**Kick-off: wheeled teaching robot with camera**

The regional education authority is tendering for a small wheeled robot that secondary pupils can program, wire and repair. We expect to build 300 a year.

What it must do:
- Carry 1.4 kg of pupils' own equipment, strapped on, at 0.25 m/s or more.
- Weigh no more than 1.8 kg with cells and no load.
- Cross carpet edges 4 mm high under full load.
- Turn round between walls 1.2 m apart.
- Report a wall or a 25 mm chair leg met anywhere across its front, before the body hits it.
- Pan its camera through 180°.
- Fit a storage tray 400 × 350 × 200 mm, ready to run.

What it must work with:
- Schools stock AA cells and 9 V blocks (6LR61). Drives run at 12 V. One set of cells must last a 45-minute lesson, and a stalled motor must not reset the program.
- Existing 433 MHz command senders and 224.5 MHz video receivers stay in use.
- Two room beacons find the robot by listening for 40 kHz sound bursts.
- Programs load through a 9-pole serial socket. Pupils read a display of 2 × 16 characters.

It runs indoors, on dry floors. The tender scores repair: pupils change cells without tools and any other piece with hand tools, and must be able to add fittings. A short circuit must not destroy the wiring.

Cost aim: €250 per robot, parts and assembly, with no more than €1,500 of tooling in total.

We have sheet-metal, turning, milling and printing capacity, board assembly, and regular suppliers for moulding, casting, wire forming, rubber, plating and catalogue parts.

**Design reasoning**

Axes: x across, y aft from the nose tip, z up from the underside of the deck. Left is −x, as seen from below, where much of the wiring is done.

**1. Loads on the floor**
- The robot is estimated at 1.38 kg. With 1.4 kg aboard it weighs 27 N.
- With the weight centred about y = 118, over a wheelbase of 170 mm, the front carries 15 N and the rear 12 N.
- Rubber on carpet grips at about 0.6, so one driven front wheel can pull 9 N.

**2. One driven wheel in front, two steered behind**
- Two driven wheels and a castor would turn on the spot, but need a second gearmotor and bridge. A 25 mm castor carrying 12 N also needs 12 × 9.2/8.5 = 13 N to climb 4 mm, more than the 9 N of grip.
- Steering the driven wheel would swing the whole motor, 84 mm long, under the nose.
- So the front wheel is fixed and driven, and one servo steers both rear wheels. The price is a turning circle and a tail that swings out.

**3. The carpet edge sets wheels and motor**
- A 50 mm wheel meets a 4 mm edge at a slope of 13.6/21 = 0.65, beyond its grip. An 82 mm wheel meets it at 17.7/37 = 0.48.
- The drive wheel then needs 15 N × 17.7 mm = 0.27 N·m. The gearmotor is rated at 0.35 N·m and stalls at 1 N·m.
- Both rear wheels together need 12 × 0.48 = 5.8 N of pull; the motor gives 0.35/0.041 = 8.5 N.
- At 74 rpm the robot runs at 0.32 m/s.
- All three are stock model-aircraft wheels. A mould would break the tooling limit.

**4. Drive line between two brackets**
- The gearmotor is screwed to one folded bracket. A bronze bush in the other carries the far end of a 4 mm brass axle, so the wheel is supported on both sides.
- Axle bending is 15 × 46 × 43/89 = 333 N·mm, or 53 MPa on 6.3 mm³, against about 140 MPa for the brass in fatigue.
- Four dogs on the coupling drive the hub's spokes, so the wheel's torque bypasses the thin axle.

**5. A flat deck that pupils can drill**
- A moulded tub fails on tooling. A 1 mm steel deck weighs 7.9 kg/m² and needs paint; 1.6 mm aluminium 5052 weighs 4.3 kg/m² and is stiffer.
- Across the front slot and wing windows about 155 mm of width remains. The front wheel's 15 N, 53 mm away, gives about 12 MPa.
- Of thirty spare 3.6 mm holes, two hold the receiver's tie; those left free take added fittings. Round holes for wires have nylon bushes.

**6. Steering that can't flip over**
- Kingpin and stub axle are one bent 4 mm stainless rod. Its two bearing holes are in a separate channel, screwed to a flange of the deck and reamed in line.
- The arms point at the drive wheel. At ±45° of servo travel the inner wheel steers 35 to 37° and the outer 25°, for a radius of about 0.3 m.
- Turning the tyres at a standstill takes about 0.6 × 6 N × 10 mm = 0.04 N·m each, within the servo's rated 0.1 N·m for the pair.
- A rear wheel snagged with the full 9 N at 27 mm loads its kingpin with 0.24 N·m. At full lock that is up to 0.26 N·m at the servo, against 0.3 N·m stalled.
- A lug on each arm meets a finger of the bracket at 40°, while arm and link are still 22° out of line.
- M2 ball links on threaded rods set the toe.

**7. Touch across the front**
- Infrared or sonar can miss a thin chair leg. Two spring-wire feelers reach 75 mm ahead and 140 mm to each side.
- Each rests on a contact pin with 0.8 N and lifts off when touched, so a broken lead also reads as a bump.
- The wire slants forward out to its last bend, so rubbing can't jam it on the pin.

**8. Load low, camera to one side**
- The shelf stands over the cells, its top 50 mm above the deck's underside. Four thumb screws release it.
- With 1.4 kg on a front corner, (56, 84), the common centre lies near (32, 100), the motor's weight included. The wheel triangle is 37 mm wide there on that side, so the robot only just stands. Eight standoffs screwed to the shelf therefore keep the strapped load over the middle, 8 mm clear of the turning lens. Its base can measure up to 94 × 60 mm.
- A block 50 mm wide and 100 mm tall, pushed into the stops' front corner, sits at (22, 108). The common centre is then near (15, 113), about 133 mm above the floor and 26 mm inside the tipping line. To tip on a straight run, it must rise by 26²/(2 × 133) = 2.5 mm. A dead stop from 0.32 m/s, of which 0.17 m/s is across that line, lifts it by 0.17²/19.6 = 0.0015 m at most, or 1.5 mm. The tightest turn takes up 4 mm by its pull and 3 mm by steering the outer wheel to (103, 224), which leaves 19²/(2 × 133) = 1.4 mm. There the tail's swing adds 0.32 × 70/300 × 0.85 = 0.06 m/s, and a dead stop can then lift it by 0.23²/19.6 = 0.0027 m, or 2.7 mm, and tip it.
- Every load must therefore be packed out to the stops on all four sides. With the same block in the middle, the common centre is about 37 mm inside the line, 30 mm in the tightest turn, and must rise by 30²/(2 × 133) = 3.4 mm. Taller loads have less in hand, which has to be worked out.
- A second servo of the same type turns the camera in the left wing. Camera, transmitter and bracket are about 50 g: even their whole weight at the lens's tip, 0.5 N × 43 mm = 0.02 N·m, is a fifth of its 0.1 N·m.

**9. Two batteries, to keep a stall from resetting the program**
- Eight AA cells give 12 V for the drives and camera. The 9 V block feeds only the controller, with its display, receiver and emitter: 0.55 Ah/0.06 A = 9 h.
- Each battery has a resettable fuse. The 12 V one is in the minus lead, so a short from a cell to the deck passes it. The 9 V one is in the plus lead and misses a short between clip and fuse; it must move to the minus lead too.
- The bridge folds the motor back to 0.6 A after 3 s of overload.
- Each kind of lead has its own plug; only the two servos share one.
- Under the deck, many wires run between bushed holes. The camera's wires hang in a slack loop for its 180°.

**Making, at 300 a year**
- *Laser-cut and folded 5052:* deck, drive, steering and turret brackets. The shelf stays flat. The terminal carrier is laser-cut acetal.
- *Turned:* coupling (then milled), brass axle and collars, bronze bush.
- *Milled:* two steering arms.
- *Wire and rod:* stub axles bent, then ground with a flat; link rods threaded; feelers wound and tinned.
- *Circuit boards:* controller, power, emitter and feeler boards in FR4.
- *Cut:* five pieces of hook-and-loop tape, three of which hold the batteries.
- *Bought:* wheels, gearmotor, servos, ball links, camera, transmitter, receiver, display, serial socket, switches, terminals, holders, standoffs and screws.

**Assembly**
1. Motor, bracket and coupling onto the deck; then drive wheel, axle with collars, and the bush's bracket.
2. Wire bushes and steering servo.
3. On each side: steering bracket, stub axle, arm, wheel.
4. Links and horn; set the toe.
5. Feeler board, switches, terminals, receiver.
6. Turret, power and emitter boards, controller with serial socket and display.
7. Tape, batteries, fuses and the shelf with its stops.

A rear wheel comes off after one collar. The drive wheel needs the bush's bracket removed first.

**Check against the brief**

The model below doesn't yet have the reshaped feelers, the rerouted camera loop or the 9 V fuse in the minus lead. All three hold up its release.

| Target | Verdict |
|---|---|
| 1.4 kg carried | Met by calculation with a load up to 100 mm tall, packed out to the stops and strapped: about 9 MPa in the shelf, which yields at about 190 MPa. Hard stops with the load aboard are to be tested |
| 0.25 m/s | 0.32 m/s at 12 V; to be tested with run-down cells. 0.25 m/s takes 9.4 V, or 1.17 V a cell; alkaline cells can sag below that at 1 A, and then a faster gearmotor is needed |
| 1.8 kg | 1.38 kg estimated; to be weighed |
| 4 mm edge | Met by calculation with a centred load, 0.48 against about 0.6; grip to be tested |
| 1.2 m between walls | Met: about 1.0 m |
| Touch before impact | Missed. An estimated 35 mm remains after contact opens, but only 11 mm at dead centre, or 34 ms at full speed; a hit there is likely. The feelers' first bends must move forward by what the stopping distance, still to be measured, asks; this uses up length in the tray. Longer wires also give more before the contact opens, so the 22 mm between them must be worked out anew. The camera's wire loop, too, can meet a chair leg unreported |
| Camera 180° | The servo turns ±90°; to be tried with the rerouted wire loop |
| Tray 400 × 350 × 200 mm | Met as drawn: about 340 × 300 × 179 mm, wheels at lock and wire loop included. The reshaped feelers have 60 mm of length left; to be checked once they are drawn |
| 45-minute lesson | To be tested at about 1 A. The camera's linear regulator needs more than 9 V throughout; if the cells give less, one that also steps up must replace it |
| No reset on stall | Separate supplies; to be tested |
| Existing radio, video, beacons, serial lead | All provided for; the 9-pole serial socket is at the controller board's rear edge. All to be tested with the schools' units |
| Repair and added fittings | Met: thumb screws for the cells, hand tools elsewhere, among them a soldering iron for feelers and switch leads and a vice for the pressed bush |
| Short circuits | Fuse in one lead of each battery, but the 9 V one must move to the minus lead; then to be tested |
| €250 and €1,500 tooling | Not costed; parts, assembly and tooling must be priced before release. Laser-cut sheet, stock wheels, a single drive motor and no moulds serve it |

Weak spots:
- There is no emergency stop; the power switch cuts all drives.
- A tall load hides part of the camera's view, and equipment with a base over 94 × 60 mm doesn't fit between the stops. The authority must be asked what sizes pupils will bring.
- A small, heavy load that isn't packed out to the stops can tip the robot if it stops dead in a tight turn. This is unsolved: the stops must become adjustable, or the controller must slow tight turns.
- The camera's wire loop stands about 20 mm outside the left feeler, where a chair leg can catch it unreported. It must be led inside the feeler's width and tried over the full 180°. The lens itself turns out that far, so a path clear of it, with slack enough, has to be worked out.
- One M3 set screw on the motor shaft takes the 1 N·m stall, which needs a test.

design.py (build123d, millimetres) builds the pieces and their assembly, and ends with product, the parts list, where each made piece names the folder of its shop programs. Its other words: bodies: what moves as one, the first standing still; joins: how the copies of a body hold; joints: a tree, each at 0 in the pose drawn; flexible: thin and springy; loops: pins that close a linkage; rolls: how it runs on the floor; cables: drawn only; order: each copy with the way it comes from, and how far; show: about six seconds of the product at work; along: threaded on before the wire is fixed; in_place: wound, tied or threaded where it sits; carries: the load of its use; yearly: how many are made in a year; spec: the ratings, loads, sizes and flows of such a product; drives: what moves each axis; tools: tool points with their payload. Part 1 of 3:

FILE: design.py
"""Three-wheeled teaching robot: driven front wheel, two steered rear wheels, camera turret.

The robot's own frame starts at the tip of the nose, on the underside of the plate:
x runs across, y toward the tail, z up. The whole is lifted by DECK_HEIGHT to stand on its wheels.
"""

import math

from build123d import *


BELOW = (Align.CENTER, Align.CENTER, Align.MAX)
ABOVE = (Align.CENTER, Align.CENTER, Align.MIN)
SIDES = (-1, 1)  # left, right

# Sheet metal
SHEET = 1.6
BEND_R = 2
BEND_OUT = BEND_R + SHEET
BEND_K = 0.43
BEND_ALLOWANCE = math.pi / 2 * (BEND_R + BEND_K * SHEET)
RELIEF = 2
CORNER_R = 2
M3_CLEAR = 3.4
M2_CLEAR = 2.4
SHEET_PILOT = 2.3  # for ST2.9 tapping screws

# Chassis plate
PLATE_HALF = 127
PLATE_LENGTH = 259
NOSE_R = 187
SHOULDER_R = 22
WING_CORNER_Y = 146
WING_R = 72
TAIL_HALF = 65  # over the flanges
FLANGE_FRONT, FLANGE_REAR = 193, 233
FLANGE_DEPTH = 32
TAIL_R = 86
EAR_R = 10
FLANGE_SCREW_Z, FLANGE_SCREW_PITCH = -12, 26
FLANGE_WINDOW_W, FLANGE_WINDOW_TOP, FLANGE_WINDOW_END = 16, -6, -20
SLOT_LENGTH = 57
SLOTS = [(95.5, 11), (180, 12)]  # y, width
SPARE_D = 3.6
HOLE_PAIRS = [(13, 7), (87, 29), (108, 42), (54.5, 44), (68, 35), (68, 68), (118, 78), (61, 86), (50, 109), (68, 115),
              (118.5, 115), (68, 148), (99, 156), (13, 167.5), (78.5, 172.5), (43.5, 180), (38.5, 212.5), (20.5, 223.5)]
HOLE_SINGLES = [(-62, 37), (-85, 78), (-43.5, 100), (106.5, 142), (15, 197), (55, 193), (20.5, 251)]
ACCESSORY_D, ACCESSORY_AT = 5, (64, 21)

# Holes that wires pass are opened up a little, to the sizes of stock snap bushes
WIRE_HOLES = [(-108, 42), (-68, 35), (-62, 37), (-54.5, 44), (-118, 78), (-85, 78), (-61, 86), (-68, 115), (118, 78), (118.5, 115), (106.5, 142), (99, 156), (68, 148)]
WIRE_HOLE_D, LOOM_D, LOOM_AT = 4, 10, (-98, 50)  # the loom's hole passes the turret servo's own plug
WIRE_BORE, LOOM_BORE, LOOM_SLIT = 2.8, 8, 1.5  # of the bushes

# Wheels: stock ones for model aircraft, 3 1/4 inch
WHEEL_R = 41
TYRE_WIDTH = 35
TYRE_WALL = 2.8
CROWN_R = 20.5
SIDEWALL_R = 13
LIP_R = 6
GROOVES, GROOVE_STEP = 8, 9  # degrees apart on the crown
GROOVE_FLOOR, GROOVE_DEPTH, GROOVE_FLANK = 0.4, 0.8, 55
DRUM_R = 17
BEAD_R = 16.5  # the tyre is stretched over the drum
RIM_R = 20
RIM_Z = 13
HUB_WALL = 2
HUB_HALF = 12
HUB_BOSS_D = 9
HUB_RIB = 2
HUB_SCREW_R = 10
DRAFT = 1

# Axles
ROD_D = 4
ROD_FIT = 4.05
ROD_SLIP = 4.1
END_PLAY = 0.2
EDGE = 0.3
AXLE_Y, AXLE_Z = 42, -44.5
DECK_HEIGHT = WHEEL_R - AXLE_Z
DRIVE_WHEEL_X = 2
AXLE_END_X = -67.5
AXLE_LENGTH = 95
COLLAR_D, COLLAR_L = 11, 6
SET_SCREW_L = 4
BUSH_D, BUSH_L, BUSH_PRESS = 6, 5, 0.06
BUSH_FLANGE_D, BUSH_FLANGE_L = 9, 3.5
COUPLING_D, COUPLING_L = 12, 31.5
DOG_DEPTH = 3
DOG_SLOT = HUB_RIB + 0.2
DOG_BORE = HUB_BOSS_D + 0.4
SHAFT_SEAT = 13.5
COUPLING_SCREWS = (12, 25)  # from the wheel's end: axle, motor shaft

# Drive brackets
BRACKET_X = 45  # outer face
BRACKET_FOOT = 37
BRACKET_DEPTH = 61
BRACKET_FRONT, BRACKET_REAR = 24, 75
BRACKET_SCREWS = [(35, 31), (35, 65)]

# Gearmotor
GEARBOX_D, GEARBOX_L, GEARBOX_OFFSET = 40, 37, 12
GEARBOX_FACE_L = 3
GEARBOX_SCREW_PITCH = 22
CAN_D, CAN_L, CAN_OFFSET = 29, 7, 18
CAP_D, CAP_L, CAP_R = 31, 40, 8
SHAFT_D, SHAFT_L, SHAFT_FLAT = 6, 15, 0.5
SHAFT_BOSS_D, SHAFT_BOSS_L = 10, 2

# Standard servo: 40 x 20 case, holes on 48 x 10, 25-tooth spline
SERVO_L, SERVO_W = 40, 20
SERVO_UP, SERVO_DOWN = 10, 26.5
SERVO_EARS, SERVO_EAR_T = 54, 2.5
SERVO_HOLES = (10, 48)
SERVO_AXIS = 10  # output, ahead of the case's middle
SERVO_BOSS_TOP = 11.6
SERVO_WINDOW = (21, 41)
SERVO_LEAD_Z = -22
SPLINE_D, SPLINE_TEETH, SPLINE_TOP = 5.9, 25, 15.4
HORN_TOP, HORN_T = 17.1, 2
DISC_D, DISC_HOLE_R = 24, 8.5
STEER_SERVO_Y = 219.5
WING_SERVO_X, WING_SERVO_Y = 98, 111

# Steering
KINGPIN_X, KINGPIN_Y = 78.5, 212
KINGPIN_TOP = HORN_TOP - SERVO_EAR_T
KINGPIN_FLAT = 0.5
STUB_BEND_R = 6
STUB_LENGTH = 51
WHEEL_OFFSET = 27
SPACER_L = 5
ARM_HUB_D, ARM_HUB_L, ARM_TIP_D = 12, 7.5, 7
ARM_SCREW_Z = -4  # under the arm's top
ARM_TOE_IN = 25  # both arms point at the drive wheel
ARM_HOLES = (16, 28)  # left link, right link
HORN_HOLES = (10, 18.5)  # drilled out to LINK_HOLE
LINK_D, LINK_HOLE, LINK_THREAD, LINK_ENGAGED = 2, 2.1, 11, 7  # M2 at both ends: half a turn of a ball link sets the toe by 0.2
BALL_D, BALL_RISE, BALL_H = 4.3, 3.5, 5.5
SOCKET_D, SOCKET_T, SOCKET_SHANK_D, SOCKET_LENGTH, SOCKET_THREAD = 6.6, 2.6, 4, 17, 10
STEER_STOP = 40
LUG_REACH, LUG_D, FINGER_W, FINGER_TOP = 16.5, 5, 5, 9.5
HORN_SET = -16
HORN_SWING = 45  # for pulses of 1 to 2 ms; the inner wheel then steers 35 degrees and the outer 25

# Feelers: each is a torsion spring whose long leg rests on a contact pin, and lifts off it when touched
FEELER_D = 0.8
FEELER_POST = (15, 14)
COIL_R, COIL_TURNS, COIL_PITCH = 4, 5.75, 0.9  # wound 90 degrees further it bears 1100 MPa
COIL_PRELOAD = 12  # degrees: 0.8 N on the pin, and a chair leg at the very tip still lifts it
FEELER_BEND_R, FEELER_TAIL, FEELER_PEG = 2, 9, 2.6  # the short leg ends in a peg that is soldered into the board
# The long leg slants forward all the way out to its last bend, so that what rubs on it lifts it off the pin and can't jam it there
FEELER_PATH = [(32, 25, 6), (10, 40, 40), (30, 15, 80), (35, 50, 20)]  # straight, then a bend: angle, radius. The two start 22 apart, too close for a chair leg
FEELER_TIP, FEELER_EYE = 8, 300  # straight, then degrees of wrap
CONTACT_D, CONTACT_L, CONTACT_LEVER = 1.3, 14, 7
FEELER_BOARD_SIZE, FEELER_BOARD_Y, FEELER_SPACER_L, PEG_HOLE = (42, 19), 11.5, 3, 1
FEELER_LEAD_Y, FEELER_LEAD_PITCH = 17.5, 4
POST_L = 8
TAG_T, TAG_REACH = 0.3, 10
LARGE_WASHER, TOOTHED_WASHER = (9, 3.2, 0.8), (6, 3.2, 0.4)  # M3: outside, bore, thickness

# Turret
TURRET_W, TURRET_FRONT, TURRET_REAR, TURRET_HEIGHT = 30, -16, 36, 66
CAMERA_SIZE, CAMERA_DEPTH, CAMERA_Z, CAMERA_SCREWS = 30, 15, 51, 20  # the lens looks out over boards, plugs and shelf
LENS_D, LENS_L = 14, 11
SENDER_SIZE, SENDER_Y, SENDER_SCREWS = (26, 20, 9), 25, 18
SENDER_BLOCK, SENDER_BLOCK_Y, SENDER_POLES, SENDER_PITCH = (18, 6.5, 8), -6, 5, 3.5  # its screw terminals

# Fittings under the plate
STRIP_T = 2
BLACK_STRIP, BLACK_STRIP_Y = (102, 22), 141.5
PALE_STRIP, PALE_STRIP_Y = (96, 20), 111.5
RECEIVER_SIZE, RECEIVER_AT = (46, 29.5, 16), (-37, 196.25)
RECEIVER_BAY = (11, 15, 7)
CRYSTAL_AT = (9.5, -9)
TIE_HOLES = [(-43.5, 180), (-38.5, 212.5)]
TIE_W, TIE_T = 2.5, 1
SWITCH_XS, SWITCH_Y = (66, 85), 159.5
SWITCH_CASE, SWITCH_BUSH, SWITCH_PIVOT, SWITCH_THROW = (13.2, 7.9, 9.7), 9, 6.9, 25
SWITCH_HOLE, SWITCH_TAG_PITCH, SWITCH_TAG_L = 6.2, 4.7, 4.2
POLES, POLE_PITCH, POLE_Z = 5, 8, 3.4
TERMINAL_W, TERMINAL_H, TERMINAL_WEB = 16.5, 13, 6.4
CARRIER_SIZE = (24, 58, 3)
CARRIER_Z = SHEET + POST_L
MOTOR_PLUG_SIZE, MOTOR_PLUG_AT, MOTOR_PLUG_TURN = (8, 15, 5), (87, 115), 32

# Batteries on the deck
HOLDER_SIZE, HOLDER_YS = (108, 31, 15), (105, 137)
CELL_D, CELL_L, CELL_PITCH, CELL_BAY = 14.3, 50.3, 14.8, 14.6  # AA
BLOCK_SIZE, BLOCK_AT = (46.2, 26.5, 17.5), (88, 57)  # 6LR61
BLOCK_PAD = (40, 20)
BATTERY_Z = SHEET + STRIP_T
FUSE_SIZE, POWER_FUSE_X, LOGIC_FUSE_AT = (16, 7, 3), 67, (86, 77)

# Circuit boards, each with its origin on the centre line at its Y
BOARD_T, BOARD_R, BOARD_HOLE, M2_BOARD_HOLE = 1.6, 3, 3.2, 2.2
SUPPLY_HOLE = 1.7  # for the posts of a JST VH header
POWER_SIZE, POWER_Y, POWER_POST = (100, 58), 51, 15
EMITTER_SIZE, EMITTER_Y, EMITTER_POST = (80, 22), 33, 20
CONTROL_SIZE, CONTROL_Y, CONTROL_POST, CONTROL_TAPER = (112, 86), 206, 25, (14, 24)  # its solder pins end 2.9 over the links' screws
CONTROL_SCREWS = [(49.5, 169), (38.5, 240.5)]
DISPLAY_SIZE, DISPLAY_HOLES, DISPLAY_Y, DISPLAY_POST = (80, 36), (75, 31), 207, 11  # a socket of 8.5 and a pin strip of 2.5
DISPLAY_BEZEL, DISPLAY_VIEW, DISPLAY_PINS_AT = (71.3, 24.3, 7.6), (64.5, 16), (-13, 15.5)
TRANSDUCER_D, TRANSDUCER_H = 16, 12
SERIAL_BODY, SERIAL_FLANGE, SERIAL_SHELL, SERIAL_LUG_D = (19, 12, 11.5), (30.8, 0.8, 12.5), (16.6, 8.3, 6), 3  # D-sub 9
PIN_PITCH = 2.54
FEELER_BOARD_Z = SHEET + FEELER_SPACER_L
POWER_Z = SHEET + POWER_POST
EMITTER_Z = POWER_Z + BOARD_T + EMITTER_POST
CONTROL_Z = SHEET + CONTROL_POST
DISPLAY_Z = CONTROL_Z + BOARD_T + DISPLAY_POST
# Series of plugs: pitch, length beyond the end pins, the header's depth and height, the plug's depth, height when mated
PLUG_SERIES = {"VH": (3.96, 3.9, 8.5, 3.2, 7.5, 16.5), "XH": (2.5, 4.9, 5.75, 7, 4.1, 9.8), "PH": (2, 3.9, 4.5, 6, 3.3, 8), "KK": (PIN_PITCH, 2.8, 5.8, 3.2, 2.7, 17)}
# Each kind of lead has a series and a number of poles of its own, so that it fits no other socket
PLUG_KINDS = {"Supply plug": ("VH", 3), "Bridge plug": ("XH", 2), "Logic plug": ("XH", 3), "Emitter plug": ("XH", 4), "Control plug": ("XH", 6),
              "Video plug": ("PH", 2), "Radio plug": ("PH", 3), "Feeler plug": ("PH", 4), "Servo plug": ("KK", 3)}
# Plugs by name: kind, x, y, turn
POWER_PLUGS = {"12 V": ("Supply plug", -45, 52, 90), "camera": ("Video plug", -45, 40, 90), "turret": ("Servo plug", -45, 73, 90),
               "motor": ("Bridge plug", 45, 49, 270), "drive in": ("Control plug", 45, 68, 270)}
CONTROL_PLUGS = {"9 V": ("Logic plug", 51, 201, 270), "drive out": ("Control plug", 51, 185, 270), "steering": ("Servo plug", 35, 168, 180),
                 "burst out": ("Emitter plug", -35, 168, 180), "radio": ("Radio plug", -51, 181, 90), "feelers": ("Feeler plug", -51, 193, 90)}
EMITTER_PLUGS = {"burst in": ("Emitter plug", -25, 38, 0)}
PLUGS = {name: (*plug, z + BOARD_T) for plugs, z in ((POWER_PLUGS, POWER_Z), (CONTROL_PLUGS, CONTROL_Z), (EMITTER_PLUGS, EMITTER_Z)) for name, plug in plugs.items()}

# Shelf for the payload, over the batteries and inside the triangle of the wheels
SHELF_HALF, SHELF_FRONT, SHELF_REAR, SHELF_MARGIN = 56, 84, 153, 6.5
SHELF_Y = (SHELF_FRONT + SHELF_REAR) / 2
SHELF_SCREWS = [BRACKET_SCREWS[1], CONTROL_SCREWS[0]]  # over the power board's rear standoffs and the controller's front ones
STRAP_SLOT, STRAP_X = (26, 4), 48
LOAD_STOPS = [(50, 93), (50, 144), (20, 80), (20, 147)]  # standoffs that keep the load over the middle, and off the lens and the plugs
SHELF_FRONT_POST, SHELF_REAR_POST = 30, 20
SHELF_Z = POWER_Z + BOARD_T + SHELF_FRONT_POST
THUMB_HEAD, THUMB_DISC, THUMB_H, THUMB_COLLAR, THUMB_GROOVES = 12, 2.5, 7.5, 6, 34  # DIN 464, M3

# Pan heads (diameter, height) and nuts (across flats, height) by thread
PAN_HEADS = {2: (4, 1.6), 2.5: (5, 2.1), 2.9: (5.5, 2.4), 3: (5.6, 2.4)}
NUTS = {2: (4, 1.6), 2.5: (5, 2), 3: (5.5, 2.4), 6: (8, 2)}
PLASTIC_THREAD = 7.5  # depth of the M3 holes in servo output and camera


def pairs(points):
    """Each point on the left and on the right of the centre line."""
    return [(side * x, y) for x, y in points for side in SIDES]


def grid(across, along, x=0, y=0):
    """The four corners of a rectangle about x, y."""
    return [(x + i * across / 2, y + j * along / 2) for j in SIDES for i in SIDES]


def polar(r, degrees):
    return Vector(r, 0).rotate(Axis.Z, degrees)


# ---------------------------------------------------------------- sheet metal

TAIL_FLAT = TAIL_HALF - BEND_OUT  # where the flanges' bends begin
STEER_SERVO_SCREWS = grid(*SERVO_HOLES, 0, STEER_SERVO_Y)
TURRET_SERVO_SCREWS = grid(*SERVO_HOLES, -WING_SERVO_X, WING_SERVO_Y)
CARRIER_SCREWS = grid(*SERVO_HOLES, WING_SERVO_X, WING_SERVO_Y)
FLANGE_SCREW_YS = [side * FLANGE_SCREW_PITCH / 2 for side in SIDES]  # from the kingpin


def deck_sketch():
    """The flat part of the chassis."""
    shoulder_y = NOSE_R - math.sqrt(NOSE_R**2 - PLATE_HALF**2)
    tail_y = PLATE_LENGTH - TAIL_R + math.sqrt(TAIL_R**2 - TAIL_FLAT**2)
    waist_y = FLANGE_FRONT - RELIEF
    with BuildSketch() as deck:
        with BuildLine():
            RadiusArc((0, 0), (PLATE_HALF, shoulder_y), -NOSE_R)
            Polyline((PLATE_HALF, shoulder_y), (PLATE_HALF, WING_CORNER_Y), (TAIL_HALF, waist_y), (TAIL_FLAT, waist_y), (TAIL_FLAT, tail_y))
            RadiusArc((TAIL_FLAT, tail_y), (0, PLATE_LENGTH), -TAIL_R)
            Line((0, PLATE_LENGTH), (0, 0))
        make_face()
        fillet(deck.vertices().group_by(Axis.X)[-1].sort_by(Axis.Y)[0], SHOULDER_R)
        fillet(deck.vertices().group_by(Axis.X)[-1].sort_by(Axis.Y)[-1], WING_R)
        with Locations((TAIL_FLAT, waist_y + RELIEF / 2)):
            SlotOverall(2.5 * RELIEF, RELIEF, mode=Mode.SUBTRACT)  # bend relief
        mirror(about=Plane.YZ)
        for y, width in SLOTS:
            with Locations((0, y)):
                RectangleRounded(SLOT_LENGTH, width, 1, mode=Mode.SUBTRACT)
        with Locations((0, STEER_SERVO_Y), *pairs([(WING_SERVO_X, WING_SERVO_Y)])):
            RectangleRounded(*SERVO_WINDOW, 0.8, mode=Mode.SUBTRACT)
        spare = [place for place in pairs(HOLE_PAIRS) + HOLE_SINGLES if place not in WIRE_HOLES]
        for d, places in ((SPARE_D, spare), (WIRE_HOLE_D, WIRE_HOLES), (ACCESSORY_D, pairs([ACCESSORY_AT])), (LOOM_D, [LOOM_AT]),
                          (M3_CLEAR, pairs([*BRACKET_SCREWS, *CONTROL_SCREWS, FEELER_POST]) + STEER_SERVO_SCREWS),
                          (SHEET_PILOT, TURRET_SERVO_SCREWS + CARRIER_SCREWS), (SWITCH_HOLE, [(x, SWITCH_Y) for x in SWITCH_XS])):
            with Locations(*places):
                Circle(d / 2, mode=Mode.SUBTRACT)
    return deck.sketch


def angle_section(foot, leg):
    """A folded angle with its outer corner at the origin, the foot along +x and the leg along +y."""
    with BuildSketch() as section:
        Polygon((0, 0), (foot, 0), (foot, SHEET), (SHEET, SHEET), (SHEET, leg), (0, leg), align=None)
        fillet(section.vertices().sort_by_distance((0, 0))[0], BEND_OUT)
        fillet(section.vertices().sort_by_distance((SHEET, SHEET))[0], BEND_R)
    return section.sketch


def flange_window():
    """Round at its lower end; x is the depth under the plate."""
    with BuildSketch() as window:
        with Locations((-FLANGE_WINDOW_TOP, 0)):
            Rectangle(FLANGE_WINDOW_TOP - FLANGE_WINDOW_END - FLANGE_WINDOW_W / 2, FLANGE_WINDOW_W, align=(Align.MIN, Align.CENTER))
        fillet(window.vertices().group_by(Axis.X)[0], CORNER_R)
        with BuildLine(Plane.XY):
            rim = CenterArc((-FLANGE_WINDOW_END - FLANGE_WINDOW_W / 2, 0), FLANGE_WINDOW_W / 2, -90, 180)
            Line(rim @ 1, rim @ 0)
        make_face()
    return window.sketch


def make_chassis_plate():
    with BuildPart() as flange:
        with BuildSketch(Plane((TAIL_HALF, FLANGE_FRONT, SHEET), (-1, 0, 0), (0, -1, 0))):
            add(angle_section(BEND_OUT + 1, FLANGE_DEPTH + SHEET))
        extrude(amount=FLANGE_FRONT - FLANGE_REAR)
        fillet(flange.edges().filter_by(Axis.X).group_by(Axis.Z)[0], CORNER_R)
        with Locations(*[Location((TAIL_HALF, KINGPIN_Y + y, FLANGE_SCREW_Z), (0, 90, 0)) for y in FLANGE_SCREW_YS]):
            Hole(M3_CLEAR / 2, SHEET)
        with BuildSketch(Plane((TAIL_HALF, KINGPIN_Y, 0), (0, 0, -1), (1, 0, 0))):
            add(flange_window())
        extrude(amount=-SHEET, mode=Mode.SUBTRACT)
        with Locations((TAIL_FLAT, KINGPIN_Y, 0)):
            Box(2, 2 * PLATE_HALF, 2 * BEND_OUT, align=(Align.MAX, Align.CENTER, Align.CENTER), mode=Mode.SUBTRACT)
    with BuildPart() as plate:
        extrude(deck_sketch(), SHEET, dir=(0, 0, 1))
        add([flange.part, flange.part.mirror(Plane.YZ)])
    return plate.part


EAR_REACH = KINGPIN_X - TAIL_HALF
FORK_HEIGHT = FLANGE_DEPTH + SHEET
FINGER_Y = round(polar(LUG_REACH, STEER_STOP).Y + LUG_D / 2, 1)  # from the kingpin to the edge that the lug meets
WING_FOOT, WING_RELIEF = FLANGE_DEPTH + FLANGE_SCREW_Z - 6, FORK_HEIGHT - BEND_OUT - 1  # up the bracket's back


def bracket_wings():
    """The back widens for its screws, and rises in a finger on each side of the upper ear; x is the height up the back."""
    gap = FINGER_Y - EAR_R
    with BuildSketch() as wings:
        with Locations((WING_FOOT, EAR_R)):
            Rectangle(FLANGE_DEPTH + FINGER_TOP - WING_FOOT, gap + FINGER_W, align=Align.MIN)
        fillet(wings.vertices().group_by(Axis.Y)[-1], CORNER_R)
        with Locations((WING_RELIEF + FLANGE_DEPTH / 2, EAR_R + gap / 2)):
            SlotCenterToCenter(FLANGE_DEPTH, gap, mode=Mode.SUBTRACT)
        mirror(about=Plane.XZ)
    return wings.sketch


def make_steering_bracket():
    """A channel with its back on x = 0 and the kingpin's holes in both ears."""
    # Both ears are on a bracket screwed to the flange, since the brake can't leave a tongue flat inside a bend
    with BuildPart() as bracket:
        with BuildSketch(Plane.XZ):
            add(angle_section(EAR_REACH, FORK_HEIGHT / 2))
        extrude(amount=EAR_R, both=True)
        with Locations((EAR_REACH, 0)):
            Cylinder(EAR_R, SHEET, align=ABOVE)
            Hole(ROD_SLIP / 2)
        mirror(about=Plane.XY.offset(FORK_HEIGHT / 2))
        with BuildSketch(Plane((0, 0, 0), (0, 0, 1), (1, 0, 0))):
            add(bracket_wings())
        extrude(amount=SHEET, dir=(1, 0, 0))
        with Locations(*[Location((SHEET, y, FLANGE_DEPTH + FLANGE_SCREW_Z), (0, 90, 0)) for y in FLANGE_SCREW_YS]):
            Hole(M3_CLEAR / 2, SHEET)
    return bracket.part


def make_angle(foot, leg, width, foot_holes, leg_holes):
    """A folded bracket: the foot lies on z = 0 toward +x, the leg rises at x = 0. Holes: (diameter, along the foot or up the leg, y)."""
    with BuildPart() as angle:
        with BuildSketch(Plane.XZ):
            add(angle_section(foot, leg))
        extrude(amount=width / 2, both=True)
        fillet(angle.edges().filter_by(Axis.Z).group_by(Axis.X)[-1] + angle.edges().filter_by(Axis.X).group_by(Axis.Z)[-1], CORNER_R)
        for d, x, y in foot_holes:
            with Locations((x, y, SHEET)):
                Hole(d / 2, SHEET)
        for d, z, y in leg_holes:
            with Locations(Location((SHEET, y, z), (0, 90, 0))):
                Hole(d / 2, SHEET)
    return angle.part


BRACKET_Y = (BRACKET_FRONT + BRACKET_REAR) / 2
GEARBOX_SCREWS = grid(GEARBOX_SCREW_PITCH, GEARBOX_SCREW_PITCH, 0, GEARBOX_OFFSET)
BRACKET_BLANK = (BRACKET_FOOT, BRACKET_DEPTH, BRACKET_REAR - BRACKET_FRONT)
MOTOR_BRACKET = (*BRACKET_BLANK, [(M3_CLEAR, BRACKET_X - x, y - BRACKET_Y) for x, y in BRACKET_SCREWS],
                 [(SHAFT_BOSS_D + 0.3, -AXLE_Z, AXLE_Y - BRACKET_Y), *[(M3_CLEAR, z - AXLE_Z, AXLE_Y + y - BRACKET_Y) for z, y in GEARBOX_SCREWS]])
AXLE_BRACKET = (*BRACKET_BLANK, [(M3_CLEAR, BRACKET_X - x, BRACKET_Y - y) for x, y in BRACKET_SCREWS], [(BUSH_D, -AXLE_Z, BRACKET_Y - AXLE_Y)])
DISC_SCREWS = [tuple(polar(DISC_HOLE_R, 45 + 90 * k))[:2] for k in range(4)]
TURRET_BRACKET = (TURRET_REAR - TURRET_FRONT, TURRET_HEIGHT, TURRET_W,
                  [(7, -TURRET_FRONT, 0), *[(M2_CLEAR, x - TURRET_FRONT, y) for x, y in DISC_SCREWS], *[(M3_CLEAR, SENDER_Y - TURRET_FRONT, s * SENDER_SCREWS / 2) for s in SIDES]],
                  [(M3_CLEAR, CAMERA_Z, s * CAMERA_SCREWS / 2) for s in SIDES])


def make_motor_bracket():
    return make_angle(*MOTOR_BRACKET)


def make_axle_bracket():
    return make_angle(*AXLE_BRACKET)


def make_turret_bracket():
    return make_angle(*TURRET_BRACKET)


def make_payload_shelf():
    """A tongue reaches forward and two ears aft to its screws, and leave the plugs beside them open to a finger. A strap goes through its slots."""
    (front_x, front_y), (rear_x, rear_y) = SHELF_SCREWS
    right = [(front_x + SHELF_MARGIN, front_y - SHELF_MARGIN), (front_x + SHELF_MARGIN, SHELF_FRONT), (SHELF_HALF, SHELF_FRONT),
             (SHELF_HALF, rear_y + SHELF_MARGIN), (rear_x - SHELF_MARGIN, rear_y + SHELF_MARGIN), (rear_x - SHELF_MARGIN, SHELF_REAR)]
    with BuildPart() as shelf:
        with BuildSketch() as outline:
            Polygon(*right, *[(-x, y) for x, y in reversed(right)], align=None)
            fillet(outline.vertices(), 2 * CORNER_R)
            with Locations(*pairs(SHELF_SCREWS + LOAD_STOPS)):
                Circle(M3_CLEAR / 2, mode=Mode.SUBTRACT)
            with Locations(*pairs([(STRAP_X, SHELF_Y)])):
                SlotOverall(*STRAP_SLOT, rotation=90, mode=Mode.SUBTRACT)
        extrude(amount=SHEET)
    return shelf.part


TERMINAL_SCREWS = [(0, s * 1.5 * POLE_PITCH) for s in SIDES]


def make_terminal_carrier():
    with BuildPart() as carrier:
        with BuildSketch():
            RectangleRounded(*CARRIER_SIZE[:2], CORNER_R)
            with Locations(*grid(*SERVO_HOLES), *TERMINAL_SCREWS):
                Circle(M3_CLEAR / 2, mode=Mode.SUBTRACT)
        extrude(amount=CARRIER_SIZE[2])
    return carrier.part


def make_strip(size):
    """Self-adhesive hook-and-loop tape."""
    with BuildPart() as strip:
        with BuildSketch():
            RectangleRounded(*size, 0.5)
        extrude(amount=STRIP_T)
    return strip.part


def make_black_strip():
    return make_strip(BLACK_STRIP)


def make_pale_strip():
    return make_strip(PALE_STRIP)


def make_battery_pad():
    return make_strip(BLOCK_PAD)


# ---------------------------------------------------------------- wheels and axles

CROWN_CENTRE = Vector(WHEEL_R - CROWN_R, 0)
SHOULDER_ANGLE = math.degrees(math.asin((TYRE_WIDTH / 2 - SIDEWALL_R) / (CROWN_R - SIDEWALL_R)))
SIDEWALL_CENTRE = CROWN_CENTRE + polar(CROWN_R - SIDEWALL_R, SHOULDER_ANGLE)
LIP_CENTRE = SIDEWALL_CENTRE + Vector(0, SIDEWALL_R - LIP_R)


def tyre_section(inset):
    """All that lies inset or more under the tyre's skin, from the bead outward; x is the radius."""
    seat = RIM_Z - inset
    lip = LIP_CENTRE + Vector(-math.sqrt((LIP_R - inset) ** 2 - (seat - LIP_CENTRE.Y) ** 2), seat - LIP_CENTRE.Y)
    shoulder = CROWN_CENTRE + polar(CROWN_R - inset, SHOULDER_ANGLE)
    widest = SIDEWALL_CENTRE + Vector(0, SIDEWALL_R - inset)
    with BuildSketch() as section:
        with BuildLine():
            RadiusArc((WHEEL_R - inset, 0), shoulder, inset - CROWN_R)
            RadiusArc(shoulder, widest, inset - SIDEWALL_R)
            RadiusArc(widest, lip, inset - LIP_R)
            Polyline(lip, (BEAD_R + inset, seat), (BEAD_R + inset, 0), (WHEEL_R - inset, 0))
        make_face()
        mirror(about=Plane.XZ)
    return section.sketch


def tread_section():
    """The tyre's outside, with its grooves."""
    with BuildSketch() as section:
        add(tyre_section(0))
        with Locations(CROWN_CENTRE), PolarLocations(CROWN_R, GROOVES, -GROOVE_STEP * (GROOVES - 1) / 2, GROOVE_STEP * GROOVES):
            Trapezoid(GROOVE_FLOOR + 4 * GROOVE_DEPTH / math.tan(math.radians(GROOVE_FLANK)), 2 * GROOVE_DEPTH, GROOVE_FLANK, rotation=90, mode=Mode.SUBTRACT)
    return section.sketch


def make_tyre():
    with BuildPart() as tyre:
        with BuildSketch(Plane.XZ):
            add(tread_section())
            add(tyre_section(TYRE_WALL), mode=Mode.SUBTRACT)
        revolve(axis=Axis.Z)
    return tyre.part


SLOPE = math.tan(math.radians(DRAFT))
DRUM_FOOT, DRUM_HEAD = DRUM_R - (RIM_Z - TYRE_WALL) * SLOPE, DRUM_R + TYRE_WALL * SLOPE  # radii, with draft
HUB_SCREWS = [tuple(polar(HUB_SCREW_R, a))[:2] for a in (45, 225)]


def make_hub_half():
    """A cup that meets its twin on z = 0."""
    boss_r, inner, top = HUB_BOSS_D / 2, DRUM_R - HUB_WALL, RIM_Z + HUB_WALL
    with BuildPart() as hub:
        with BuildSketch(Plane.XZ) as section:
            Polygon((ROD_SLIP / 2, 0), (DRUM_FOOT, 0), (DRUM_HEAD, RIM_Z), (RIM_R, RIM_Z), (RIM_R - HUB_WALL * SLOPE, top),
                    (inner + 2 * HUB_WALL * SLOPE, top), (DRUM_FOOT - HUB_WALL, HUB_WALL), (boss_r + (HUB_HALF - HUB_WALL) * SLOPE, HUB_WALL),
                    (boss_r, HUB_HALF), (ROD_SLIP / 2, HUB_HALF), align=None)
            fillet(section.vertices().group_by(Axis.Y)[-1], 0.8)
            fillet(section.vertices().filter_by_position(Axis.Y, HUB_WALL - 0.1, HUB_WALL + 0.1), 0.8)
            fillet(section.vertices().sort_by_distance((DRUM_HEAD, RIM_Z))[0], 0.5)
            chamfer(section.vertices().sort_by_distance((DRUM_FOOT, 0))[0], 0.6)
            chamfer(section.vertices().sort_by_distance((ROD_SLIP / 2, HUB_HALF))[0], EDGE)
        revolve(axis=Axis.Z)
        with BuildSketch(Plane.XY.offset(HUB_HALF)):
            with PolarLocations((boss_r + inner) / 2, 4):
                Rectangle(inner - boss_r + 1.2, HUB_RIB)  # spokes, which the coupling's dogs straddle
        extrude(amount=1 - HUB_HALF, taper=-DRAFT / 2)
        with Locations(*HUB_SCREWS):
            Hole(M3_CLEAR / 2)
    return hub.part


def make_wheel_hub():
    half = make_hub_half()
    with BuildPart() as hub:
        add([half, Rot(0, 0, 90) * Rot(180, 0, 0) * half])
    return hub.part


def make_hub_screws():
    """The two screws and lock nuts that draw the hub's halves onto the tyre."""
    screw, nut = make_screw(3, 10), make_lock_nut()
    with BuildPart() as screws:
        with Locations(*[Location((x, y, -HUB_WALL), (180, 0, 0)) for x, y in HUB_SCREWS]):
            add(screw)
        with Locations(*[(x, y, HUB_WALL) for x, y in HUB_SCREWS]):
            add(nut)
    return screws.part


def make_sleeve(outside, bore, length, edge=EDGE):
    with BuildPart() as sleeve:
        Cylinder(outside / 2, length, align=ABOVE)
        Hole(bore / 2)
        if edge:
            chamfer(sleeve.edges().filter_by(GeomType.CIRCLE), edge)
    return sleeve.part


def make_collar():
    with BuildPart() as collar:
        add(make_sleeve(COLLAR_D, ROD_SLIP, COLLAR_L))
        with Locations(Location((0, 0, COLLAR_L / 2), (0, 90, 0))):
            Cylinder(1.5, COLLAR_D, align=ABOVE, mode=Mode.SUBTRACT)  # M3
    return collar.part


def make_axle_bush():
    with BuildPart() as bush:
        Cylinder(BUSH_FLANGE_D / 2, BUSH_FLANGE_L, align=BELOW)
        Cylinder((BUSH_D + BUSH_PRESS) / 2, BUSH_L, align=ABOVE)
        Hole(ROD_SLIP / 2)
        rims = bush.edges().filter_by(GeomType.CIRCLE).group_by(Axis.Z)
        chamfer(rims[0] + rims[-1], EDGE)
    return bush.part


def make_coupling():
    """The wheel's end is at z = 0: four dogs reach over the hub's boss, between its spokes."""
    with BuildPart() as coupling:
        add(make_sleeve(COUPLING_D, ROD_FIT, COUPLING_L))
        Cylinder(DOG_BORE / 2, DOG_DEPTH, align=ABOVE, mode=Mode.SUBTRACT)
        with Locations((0, 0, COUPLING_L)):
            CounterSinkHole(SHAFT_D / 2, SHAFT_D / 2 + EDGE, SHAFT_SEAT, 90)
        with PolarLocations(0, 2, angular_range=180):
            Box(2 * COUPLING_D, DOG_SLOT, DOG_DEPTH, align=ABOVE, mode=Mode.SUBTRACT)
        with Locations(*[Location((0, 0, z), (-90, 0, 0)) for z in COUPLING_SCREWS]):
            Cylinder(1.5, COUPLING_D, align=ABOVE, mode=Mode.SUBTRACT)  # M3
    return coupling.part


def make_drive_axle():
    with BuildPart() as axle:
        Cylinder(ROD_D / 2, AXLE_LENGTH, align=ABOVE)
        chamfer(axle.edges().filter_by(GeomType.CIRCLE), EDGE)
    return axle.part


KINGPIN_LENGTH = KINGPIN_TOP - AXLE_Z


def make_stub_axle():
    """One rod: the kingpin along z, the wheel's axle along x."""
    with BuildPart() as rod:
        with BuildLine() as path:
            FilletPolyline((0, 0, KINGPIN_LENGTH), (0, 0, 0), (STUB_LENGTH, 0, 0), radius=STUB_BEND_R)
        with BuildSketch(Plane.XY.offset(KINGPIN_LENGTH)):
            Circle(ROD_D / 2)
        sweep(path=path.line)
        chamfer([face.edge() for face in rod.faces().filter_by(GeomType.PLANE)], EDGE)
        with Locations((ROD_D / 2, 0, KINGPIN_LENGTH)):
            Box(2 * KINGPIN_FLAT, ROD_D, ARM_HUB_L, align=BELOW, mode=Mode.SUBTRACT)
    return rod.part


ARM_SCREW_ANGLE = 90 + ARM_TOE_IN  # from the arm to the stub axle
LUG_TIPS = [polar(LUG_REACH, side * ARM_SCREW_ANGLE + 180) for side in SIDES]  # toward the centre line when running straight


def taut_outline(discs):
    """The outline drawn taut round discs (centre, diameter), which are given counter-clockwise."""
    flanks = []
    for (a, a_d), (b, b_d) in zip(discs, [*discs[1:], discs[0]]):
        out = (b - a).normalized().rotate(Axis.Z, -math.degrees(math.acos((a_d - b_d) / 2 / (b - a).length)))
        flanks += [a + out * a_d / 2, b + out * b_d / 2]
    with BuildSketch() as outline:
        Polygon(*flanks, align=None)
        for centre, d in discs:
            with Locations(centre):
                Circle(d / 2)
    return outline.sketch


def arm_outline(k):
    return taut_outline([(Vector(), ARM_HUB_D), (LUG_TIPS[k], LUG_D), (Vector(ARM_HOLES[k], 0), ARM_TIP_D)][::SIDES[k]])


def hub_outline(k):
    """The arm's hub, drawn out into the lug of the steering stop."""
    return taut_outline([(Vector(), ARM_HUB_D), (LUG_TIPS[k], LUG_D)])


def make_arm(k):
    """The arm lies along x with its top on z = 0; the set screw points along the stub axle."""
    with BuildPart() as arm:
        extrude(arm_outline(k), HORN_T, dir=(0, 0, -1))
        extrude(hub_outline(k), ARM_HUB_L, dir=(0, 0, -1))
        with Locations(Location((0, 0, -ARM_HUB_L), (180, 0, 0))):
            CounterSinkHole(ROD_FIT / 2, ROD_FIT / 2 + EDGE, counter_sink_angle=90)
        with Locations((ARM_HOLES[k], 0)):
            Hole(LINK_HOLE / 2)
        with Locations(Plane((0, 0, ARM_SCREW_Z), z_dir=polar(1, SIDES[k] * ARM_SCREW_ANGLE))):
            Cylinder(1.5, ARM_HUB_D, align=ABOVE, mode=Mode.SUBTRACT)  # M3
    return arm.part


def make_left_arm():
    return make_arm(0)


def make_right_arm():
    return make_arm(1)


HORN_AXIS = Vector(0, STEER_SERVO_Y - SERVO_AXIS)
KINGPINS = [Vector(side * KINGPIN_X, KINGPIN_Y) for side in SIDES]
ARM_HEADINGS = [-90 - side * ARM_TOE_IN for side in SIDES]  # when running straight
LINK_LENGTHS = [round((KINGPINS[k] + polar(ARM_HOLES[k], ARM_HEADINGS[k]) - HORN_AXIS - polar(HORN_HOLES[k], -90)).length, 1) for k in (0, 1)]
ROD_LENGTHS = [round(length - 2 * (SOCKET_LENGTH - LINK_ENGAGED)) for length in LINK_LENGTHS]


def make_link(length):
    """A rod along x, threaded for a ball link at each end."""
    with BuildPart() as link:
        Cylinder(LINK_D / 2, length, rotation=(0, 90, 0))
        chamfer(link.edges().filter_by(GeomType.CIRCLE), EDGE)
    return link.part


def make_left_link():
    return make_link(ROD_LENGTHS[0])


def make_right_link():
    return make_link(ROD_LENGTHS[1])


PEG_FOOT = (-FEELER_TAIL, -COIL_R, -FEELER_PEG)
COIL_HEIGHT = COIL_TURNS * COIL_PITCH


def make_right_feeler():
    """The coil stands round the origin, on the board; the long leg leaves it toward -y, sweeps out toward +x, and ends in an eye that can't prick."""
    with BuildLine() as short_leg:
        FilletPolyline(PEG_FOOT, (-FEELER_TAIL, -COIL_R, FEELER_BEND_R), (0, -COIL_R, FEELER_BEND_R), radius=FEELER_BEND_R)
    with BuildLine() as coil:
        Helix(COIL_PITCH, COIL_HEIGHT, COIL_R)
    with BuildLine() as long_leg:
        point, ahead = Vector(-COIL_R, 0), Vector(0, -1)
        for straight, angle, radius in (*FEELER_PATH, (FEELER_TIP, FEELER_EYE, FEELER_BEND_R)):
            bend = JernArc(Line(point, point + ahead * straight) @ 1, ahead, radius, angle)
            point, ahead = bend @ 1, bend % 1
    with BuildPart() as feeler:
        with BuildSketch(Plane(PEG_FOOT)):
            Circle(FEELER_D / 2)
        sweep(path=Wire([*short_leg.edges(), *coil.line.moved(Location((0, 0, FEELER_BEND_R), -90)).edges(),
                         *long_leg.line.moved(Pos(0, 0, FEELER_BEND_R + COIL_HEIGHT)).edges()]))
    return feeler.part


def make_left_feeler():
    with BuildPart() as feeler:
        mirror(make_right_feeler(), about=Plane.YZ)
    return feeler.part


# ---------------------------------------------------------------- circuit boards

POWER_HOLES = [(x, y - POWER_Y) for x, y in pairs(BRACKET_SCREWS)]
SUPPLY_HOLES = [(POWER_PLUGS["12 V"][1], POWER_PLUGS["12 V"][2] - POWER_Y + k * PLUG_SERIES["VH"][0]) for k in (-1, 0, 1)]
EMITTER_HOLES = [(x, y - EMITTER_Y) for x, y in pairs(BRACKET_SCREWS[:1])]
CONTROL_HOLES = [(x, y - CONTROL_Y) for x, y in pairs(CONTROL_SCREWS)]
SERIAL_HOLES = pairs([(12.5, CONTROL_SIZE[1] / 2 - 5)])  # lugs of a D-sub 9 socket, 25 apart
DISPLAY_SCREWS = grid(*DISPLAY_HOLES, 0, DISPLAY_Y)
DISPLAY_POST_HOLES = [(x, y - CONTROL_Y) for x, y in DISPLAY_SCREWS]
FEELER_HOLES = pairs([(FEELER_POST[0], FEELER_POST[1] - FEELER_BOARD_Y)])
PEG_HOLES = pairs([(FEELER_POST[0] - FEELER_TAIL, FEELER_POST[1] - COIL_R - FEELER_BOARD_Y)])
CONTACT_HOLES = pairs([(FEELER_POST[0] - COIL_R - (FEELER_D + CONTACT_D) / 2, FEELER_POST[1] - CONTACT_LEVER - FEELER_BOARD_Y)])


def make_board(size, holes):
    with BuildPart() as board:
        with BuildSketch():
            RectangleRounded(*size, BOARD_R)
            with Locations(*holes):
                Circle(BOARD_HOLE / 2, mode=Mode.SUBTRACT)
        extrude(amount=BOARD_T)
    return board.part


def make_power_board():
    with BuildPart() as board:
        add(make_board(POWER_SIZE, POWER_HOLES))
        with Locations(*SUPPLY_HOLES):
            Hole(SUPPLY_HOLE / 2)
    return board.part


def make_emitter_board():
    return make_board(EMITTER_SIZE, EMITTER_HOLES)


def make_feeler_board():
    with BuildPart() as board:
        add(make_board(FEELER_BOARD_SIZE, FEELER_HOLES))
        for d, places in ((PEG_HOLE, PEG_HOLES), (CONTACT_D, CONTACT_HOLES)):
            with Locations(*places):
                Hole(d / 2)
    return board.part


def make_controller_board():
    x, y = CONTROL_SIZE[0] / 2, CONTROL_SIZE[1] / 2
    right = [(x, -y), (x, y - CONTROL_TAPER[1]), (x - CONTROL_TAPER[0], y)]
    with BuildPart() as board:
        with BuildSketch() as outline:
            Polygon(*right, *[(-u, v) for u, v in reversed(right)], align=None)
            fillet(outline.vertices(), BOARD_R)
            with Locations(*CONTROL_HOLES, *SERIAL_HOLES):
                Circle(BOARD_HOLE / 2, mode=Mode.SUBTRACT)
            with Locations(*DISPLAY_POST_HOLES):
                Circle(M2_BOARD_HOLE / 2, mode=Mode.SUBTRACT)
        extrude(amount=BOARD_T)
    return board.part


# ---------------------------------------------------------------- bought units


def make_gearbox():
    """The face lies on z = 0 and the shaft's axis is z."""
    with BuildPart() as gearbox:
        with Locations((0, GEARBOX_OFFSET, -GEARBOX_FACE_L)):
            Cylinder(GEARBOX_D / 2, GEARBOX_L - GEARBOX_FACE_L, align=BELOW)
        chamfer(gearbox.edges().filter_by(GeomType.CIRCLE), 0.6)
        with Locations((0, GEARBOX_OFFSET)):
            Cylinder(GEARBOX_D / 2 - 1, GEARBOX_FACE_L, align=BELOW)
        Cylinder(SHAFT_BOSS_D / 2, SHAFT_BOSS_L, align=ABOVE)
        with Locations((0, CAN_OFFSET, -GEARBOX_L)):
            Cylinder(CAN_D / 2, CAN_L, align=BELOW)
        with Locations((0, 0, SHAFT_BOSS_L)):
            Hole(SHAFT_D / 2 + 0.01, 14)
        with Locations(*GEARBOX_SCREWS):
            Hole(1.5, 6)
    return gearbox.part


def make_motor_cap():
    with BuildPart() as cap:
        with Locations((0, CAN_OFFSET, -GEARBOX_L - CAN_L)):
            Cylinder(CAP_D / 2, CAP_L, align=BELOW)
        fillet(cap.edges().group_by(Axis.Z)[0], CAP_R)
        fillet(cap.edges().group_by(Axis.Z)[-1], 0.6)
    return cap.part


def make_motor_shaft():
    with BuildPart() as shaft:
        with Locations((0, 0, SHAFT_L)):
            Cylinder(SHAFT_D / 2 - 0.02, SHAFT_L + 11.8, align=BELOW)
        chamfer(shaft.edges().group_by(Axis.Z)[-1], EDGE)
        with Locations((0, SHAFT_D / 2, SHAFT_L)):
            Box(SHAFT_D, 2 * SHAFT_FLAT, SHAFT_L - 4, align=BELOW, mode=Mode.SUBTRACT)
    return shaft.part


SERVO_CASE_SCREWS = grid(SERVO_W - 5, SERVO_L - 4.6, 0, SERVO_AXIS)
SERVO_SCREW_SEAT = 1.8 - SERVO_DOWN


def make_servo_case():
    """The ears' underside lies on z = 0, the output's axis is z, and the lead leaves toward -y."""
    with BuildPart() as case:
        with BuildSketch(Plane.XY.offset(-SERVO_DOWN)), Locations((0, SERVO_AXIS)):
            RectangleRounded(SERVO_W, SERVO_L, 1.2)
        extrude(amount=SERVO_DOWN + SERVO_UP)
        chamfer(case.edges().group_by(Axis.Z)[0], 0.4)
        for z in (-3, 4 - SERVO_DOWN):  # seams between lid, middle and floor
            with BuildSketch(Plane.XY.offset(z)), Locations((0, SERVO_AXIS)):
                Rectangle(SERVO_W + 1, SERVO_L + 1)
                RectangleRounded(SERVO_W - 0.5, SERVO_L - 0.5, 1, mode=Mode.SUBTRACT)
            extrude(amount=0.3, mode=Mode.SUBTRACT)
        with BuildSketch(), Locations((0, SERVO_AXIS)):
            RectangleRounded(SERVO_W - 1, SERVO_EARS, 1.5)
            with Locations(*grid(*SERVO_HOLES)):
                Circle(2, mode=Mode.SUBTRACT)
        extrude(amount=SERVO_EAR_T)
        with BuildSketch(Plane.XY.offset(SERVO_UP)):
            Circle(6.5)
            with Locations((0, 8)):
                Circle(5)
        extrude(amount=SERVO_BOSS_TOP - SERVO_UP)
        with Locations((0, 0, SERVO_BOSS_TOP)):
            Hole(SPLINE_D / 2 + 0.04, 8)
        with Locations(*[Location((x, y, -SERVO_DOWN), (180, 0, 0)) for x, y in SERVO_CASE_SCREWS]):
            CounterBoreHole(1, 1.9, SERVO_SCREW_SEAT + SERVO_DOWN, 20)
    return case.part


def make_servo_screws():
    """The four long screws that close the case."""
    with BuildPart() as screws:
        with Locations(*[Location((x, y, SERVO_SCREW_SEAT), (180, 0, 0)) for x, y in SERVO_CASE_SCREWS]):
            add(make_screw(2, 18, (3.6, 1.6)))
    return screws.part


def spline_sketch(play=0):
    with BuildSketch() as spline:
        Polygon(*[polar(SPLINE_D / 2 + play - 0.3 * (k % 2), 180 * k / SPLINE_TEETH) for k in range(2 * SPLINE_TEETH)], align=None)
    return spline.sketch


def make_servo_output():
    with BuildPart() as output:
        with Locations((0, 0, SERVO_BOSS_TOP + 0.3)):
            Cylinder(SPLINE_D / 2, 8.1, align=BELOW)
        with BuildSketch(Plane.XY.offset(SERVO_BOSS_TOP)):
            add(spline_sketch())
        extrude(amount=SPLINE_TOP - SERVO_BOSS_TOP)
        with Locations((0, 0, SPLINE_TOP)):
            Hole(1.5, PLASTIC_THREAD)
    return output.part


def make_horn(outline):
    with BuildPart() as horn:
        with BuildSketch(Plane.XY.offset(HORN_TOP)):
            add(outline)
        extrude(amount=-HORN_T)
        with Locations((0, 0, HORN_TOP)):
            Cylinder(4.5, HORN_TOP - SERVO_BOSS_TOP - 0.5, align=BELOW)
            Hole(1.6)
        with BuildSketch(Plane.XY.offset(SPLINE_TOP)):
            add(spline_sketch(0.01))
        extrude(amount=-SPLINE_TOP, mode=Mode.SUBTRACT)
    return horn.part


def make_steering_horn():
    with BuildSketch() as outline:
        Polygon((-4.4, 0), (-2.8, -max(HORN_HOLES)), (2.8, -max(HORN_HOLES)), (4.4, 0), align=None)
        with Locations((0, -max(HORN_HOLES))):
            Circle(2.8)
        with Locations(*[(0, -r) for r in HORN_HOLES]):
            Circle(LINK_HOLE / 2, mode=Mode.SUBTRACT)
    return make_horn(outline.sketch)


def make_turret_horn():
    with BuildSketch() as outline:
        Circle(DISC_D / 2)
        with Locations(*DISC_SCREWS):
            Circle(M2_CLEAR / 2, mode=Mode.SUBTRACT)  # four of its holes, drilled out
    return make_horn(outline.sketch)


def make_link_ball():
    """Its centre is the origin; an M2 screw clamps it on its foot."""
    with BuildPart() as ball:
        Sphere(BALL_D / 2)
        with Locations((0, 0, -BALL_RISE)):
            Cylinder(1.5, BALL_H, align=ABOVE)
            Cone(2.25, 1.5, 1.5, align=ABOVE)
            Cylinder(BALL_D, BALL_H, align=ABOVE, mode=Mode.INTERSECT)
        Hole(LINK_HOLE / 2)
    return ball.part


def make_link_socket():
    """Snapped over the ball at the origin; its tapped shank lies along x."""
    with BuildPart() as socket:
        Cylinder(SOCKET_D / 2, SOCKET_T)
        Box(SOCKET_LENGTH / 2, SOCKET_SHANK_D - 1, SOCKET_T, align=(Align.MIN, Align.CENTER, Align.CENTER))
        with Locations(Location((SOCKET_LENGTH, 0, 0), (0, 90, 0))):
            Cylinder(SOCKET_SHANK_D / 2, SOCKET_THREAD + 1, align=BELOW)
            Hole(LINK_D / 2, SOCKET_THREAD)
        Sphere(BALL_D / 2 + 0.02, mode=Mode.SUBTRACT)
    return socket.part


def make_contact_pin():
    """A solder pin whose collar seats on the board at z = 0."""
    with BuildPart() as contact:
        with Locations((0, 0, -FEELER_PEG)):
            Cylinder(CONTACT_D / 2, CONTACT_L, align=ABOVE)
        chamfer(contact.edges().filter_by(GeomType.CIRCLE), 0.2)
        Cylinder(1.1, 0.5, align=ABOVE)
    return contact.part


def make_camera():
    """The back lies on z = 0 and the lens looks along +z."""
    with BuildPart() as camera:
        with BuildSketch():
            RectangleRounded(CAMERA_SIZE, CAMERA_SIZE, 2)
        extrude(amount=CAMERA_DEPTH)
        chamfer(camera.edges().group_by(Axis.Z)[-1], 1)
        Cylinder(LENS_D / 2 - 1, CAMERA_DEPTH + LENS_L, align=ABOVE)
        with Locations((0, 0, CAMERA_DEPTH + LENS_L)):
            Cylinder(LENS_D / 2, 4, align=BELOW)
            Hole(LENS_D / 2 - 2, 2)
        with Locations(*[Location((s * CAMERA_SCREWS / 2, 0, 0), (180, 0, 0)) for s in SIDES]):
            Hole(1.5, PLASTIC_THREAD)
    return camera.part


def make_camera_lens():
    with BuildPart() as lens:
        with Locations((0, 0, CAMERA_DEPTH + LENS_L - 2)):
            Cylinder(LENS_D / 2 - 2, 1.6, align=ABOVE)
        fillet(lens.edges().group_by(Axis.Z)[-1], 1.2)
    return lens.part

def make_video_transmitter():
    with BuildPart() as can:
        Box(*SENDER_SIZE, align=ABOVE)
        fillet(can.edges().filter_by(Axis.Z), 1)
        with Locations((0, SENDER_SIZE[1] / 2 - 4, SENDER_SIZE[2])):
            Cylinder(2, 4, align=ABOVE)
            Cylinder(0.6, 35, align=ABOVE)  # aerial
        with Locations((0, SENDER_BLOCK_Y, SENDER_SIZE[2])):
            Box(*SENDER_BLOCK, align=ABOVE)
            with Locations((0, 0, SENDER_BLOCK[2])), GridLocations(SENDER_PITCH, 0, SENDER_POLES, 1):
                Hole(1.2, 4)
        with Locations(*[Location((s * SENDER_SCREWS / 2, 0, 0), (180, 0, 0)) for s in SIDES]):
            Hole(1.5, 6)
    return can.part


def make_receiver():
    """Hangs under z = 0, with a bay for its plug at one corner."""
    length, width, height = RECEIVER_SIZE
    with BuildPart() as case:
        Box(*RECEIVER_SIZE, align=BELOW)
        chamfer(case.edges(), 0.5)
        with Locations((-length / 2, 1.5 - width / 2, -height)):
            Box(*RECEIVER_BAY, align=Align.MIN, mode=Mode.SUBTRACT)
        with BuildSketch(Plane.XY.offset(-height)), Locations(CRYSTAL_AT):
            SlotOverall(11, 5.5)
        extrude(amount=4, mode=Mode.SUBTRACT)
    return case.part


def make_receiver_crystal():
    with BuildPart() as crystal:
        with BuildSketch(Plane.XY.offset(4 - RECEIVER_SIZE[2])), Locations(CRYSTAL_AT):
            SlotOverall(10, 4.5)
        extrude(amount=-5)
        fillet(crystal.edges().group_by(Axis.Z)[0], 0.8)
    return crystal.part


def make_receiver_plug():
    length, width, height = RECEIVER_SIZE
    with BuildPart() as plug:
        with Locations((RECEIVER_BAY[0] - length / 2, 5 - width / 2, RECEIVER_BAY[2] - height)):
            Box(9, 3.5, RECEIVER_BAY[2] - 0.5, align=(Align.MAX, Align.CENTER, Align.MAX))
    return plug.part


def make_cable_tie():
    """Drawn shut round the receiver and the plate, through two spare holes; the first hole is the origin."""
    across, along = (b - a for a, b in zip(*TIE_HOLES))
    skew = -math.degrees(math.atan2(across, along))
    front, height = RECEIVER_AT[1] - RECEIVER_SIZE[1] / 2 - TIE_HOLES[0][1], RECEIVER_SIZE[2] + SHEET
    with BuildPart() as tie:
        with BuildSketch(Plane.YZ), Locations((front + RECEIVER_SIZE[1] / 2, SHEET - height / 2)):
            RectangleRounded(RECEIVER_SIZE[1] + 2 * TIE_T + 1, height + 2 * TIE_T, TIE_T + 0.3)
            RectangleRounded(RECEIVER_SIZE[1] + 1, height, 0.3, mode=Mode.SUBTRACT)
        extrude(amount=2 * across, both=True)
        with Locations(Rot(0, 0, skew)):
            Box(TIE_W, 3 * along, 3 * height, mode=Mode.INTERSECT)
            with Locations((0, 10, -RECEIVER_SIZE[2])):
                Box(4.7, 5, 3.6, align=BELOW)  # ratchet head
    return tie.part


def make_switch_case():
    with BuildPart() as case:
        with Locations((0, 0, -4)):
            Box(SWITCH_CASE[0] - 0.4, SWITCH_CASE[1] - 0.4, SWITCH_CASE[2] - 4, align=BELOW)
        chamfer(case.edges().group_by(Axis.Z)[0], 0.5)
    return case.part


def make_switch_frame():
    """The steel frame seats behind the panel on z = 0; bush M6 x 0.75."""
    with BuildPart() as frame:
        Box(*SWITCH_CASE[:2], 4, align=BELOW)
        Cylinder(3, SWITCH_BUSH, align=ABOVE)
        chamfer(frame.edges().group_by(Axis.Z)[-1], 0.4)
        with Locations((0, 0, SWITCH_BUSH)):
            Hole(2.2, 4.4)
    return frame.part


def make_switch_tags():
    with BuildPart() as tags:
        with Locations((0, 0, -SWITCH_CASE[2])), GridLocations(SWITCH_TAG_PITCH, 0, 3, 1):
            Box(0.8, 2, SWITCH_TAG_L, align=BELOW)
    return tags.part


def make_switch_lever():
    with BuildPart() as lever:
        with Locations(Location((0, 0, SWITCH_PIVOT), (0, -SWITCH_THROW / 2, 0))):
            Sphere(2.15)
            Cone(1, 1.5, 11, align=ABOVE)
            with Locations((0, 0, 11)):
                Sphere(1.52)
    return lever.part


POLE_SCREW_X = 4.2


def make_terminal_strip():
    """Five poles along y, standing on z = 0; the wires enter from both sides."""
    with BuildPart() as housing:
        Box(6, POLES * POLE_PITCH - 1, TERMINAL_WEB, align=ABOVE)
        with GridLocations(0, POLE_PITCH, 1, POLES):
            Box(TERMINAL_W, POLE_PITCH - 2, TERMINAL_WEB, align=ABOVE)
            with GridLocations(2 * POLE_SCREW_X, 0, 2, 1):
                Cylinder(2.9, TERMINAL_H, align=ABOVE)
                with Locations((0, 0, TERMINAL_H)):
                    Hole(2, TERMINAL_H - POLE_Z)
            with Locations((0, 0, POLE_Z)):
                Cylinder(2.2, TERMINAL_W, rotation=(0, 90, 0), mode=Mode.SUBTRACT)
        with Locations(*TERMINAL_SCREWS):
            Hole(1.35)
    return housing.part


def make_terminal_clamps():
    with BuildPart() as clamps:
        with GridLocations(0, POLE_PITCH, 1, POLES), Locations((0, 0, POLE_Z)):
            Cylinder(2.18, TERMINAL_W - 3, rotation=(0, 90, 0))
            with GridLocations(2 * POLE_SCREW_X, 0, 2, 1):
                Cylinder(1.9, 6, align=ABOVE)
                with Locations((0, 0, 6)):
                    Box(4, 0.7, 1, align=BELOW, mode=Mode.SUBTRACT)
            Cylinder(1.4, TERMINAL_W, rotation=(0, 90, 0), mode=Mode.SUBTRACT)
    return clamps.part


def make_motor_plug():
    """A two-pole plug and socket in the motor's lead, latched together."""
    width, length, height = MOTOR_PLUG_SIZE
    with BuildPart() as plug:
        Box(width - 1.2, length, height, align=BELOW)
        with Locations((0, length / 6)):
            Box(width, length * 2 / 3, height, align=BELOW)
        with Locations((0, 0, -height)):
            Box(2.5, 7, 1, align=BELOW)
    return plug.part
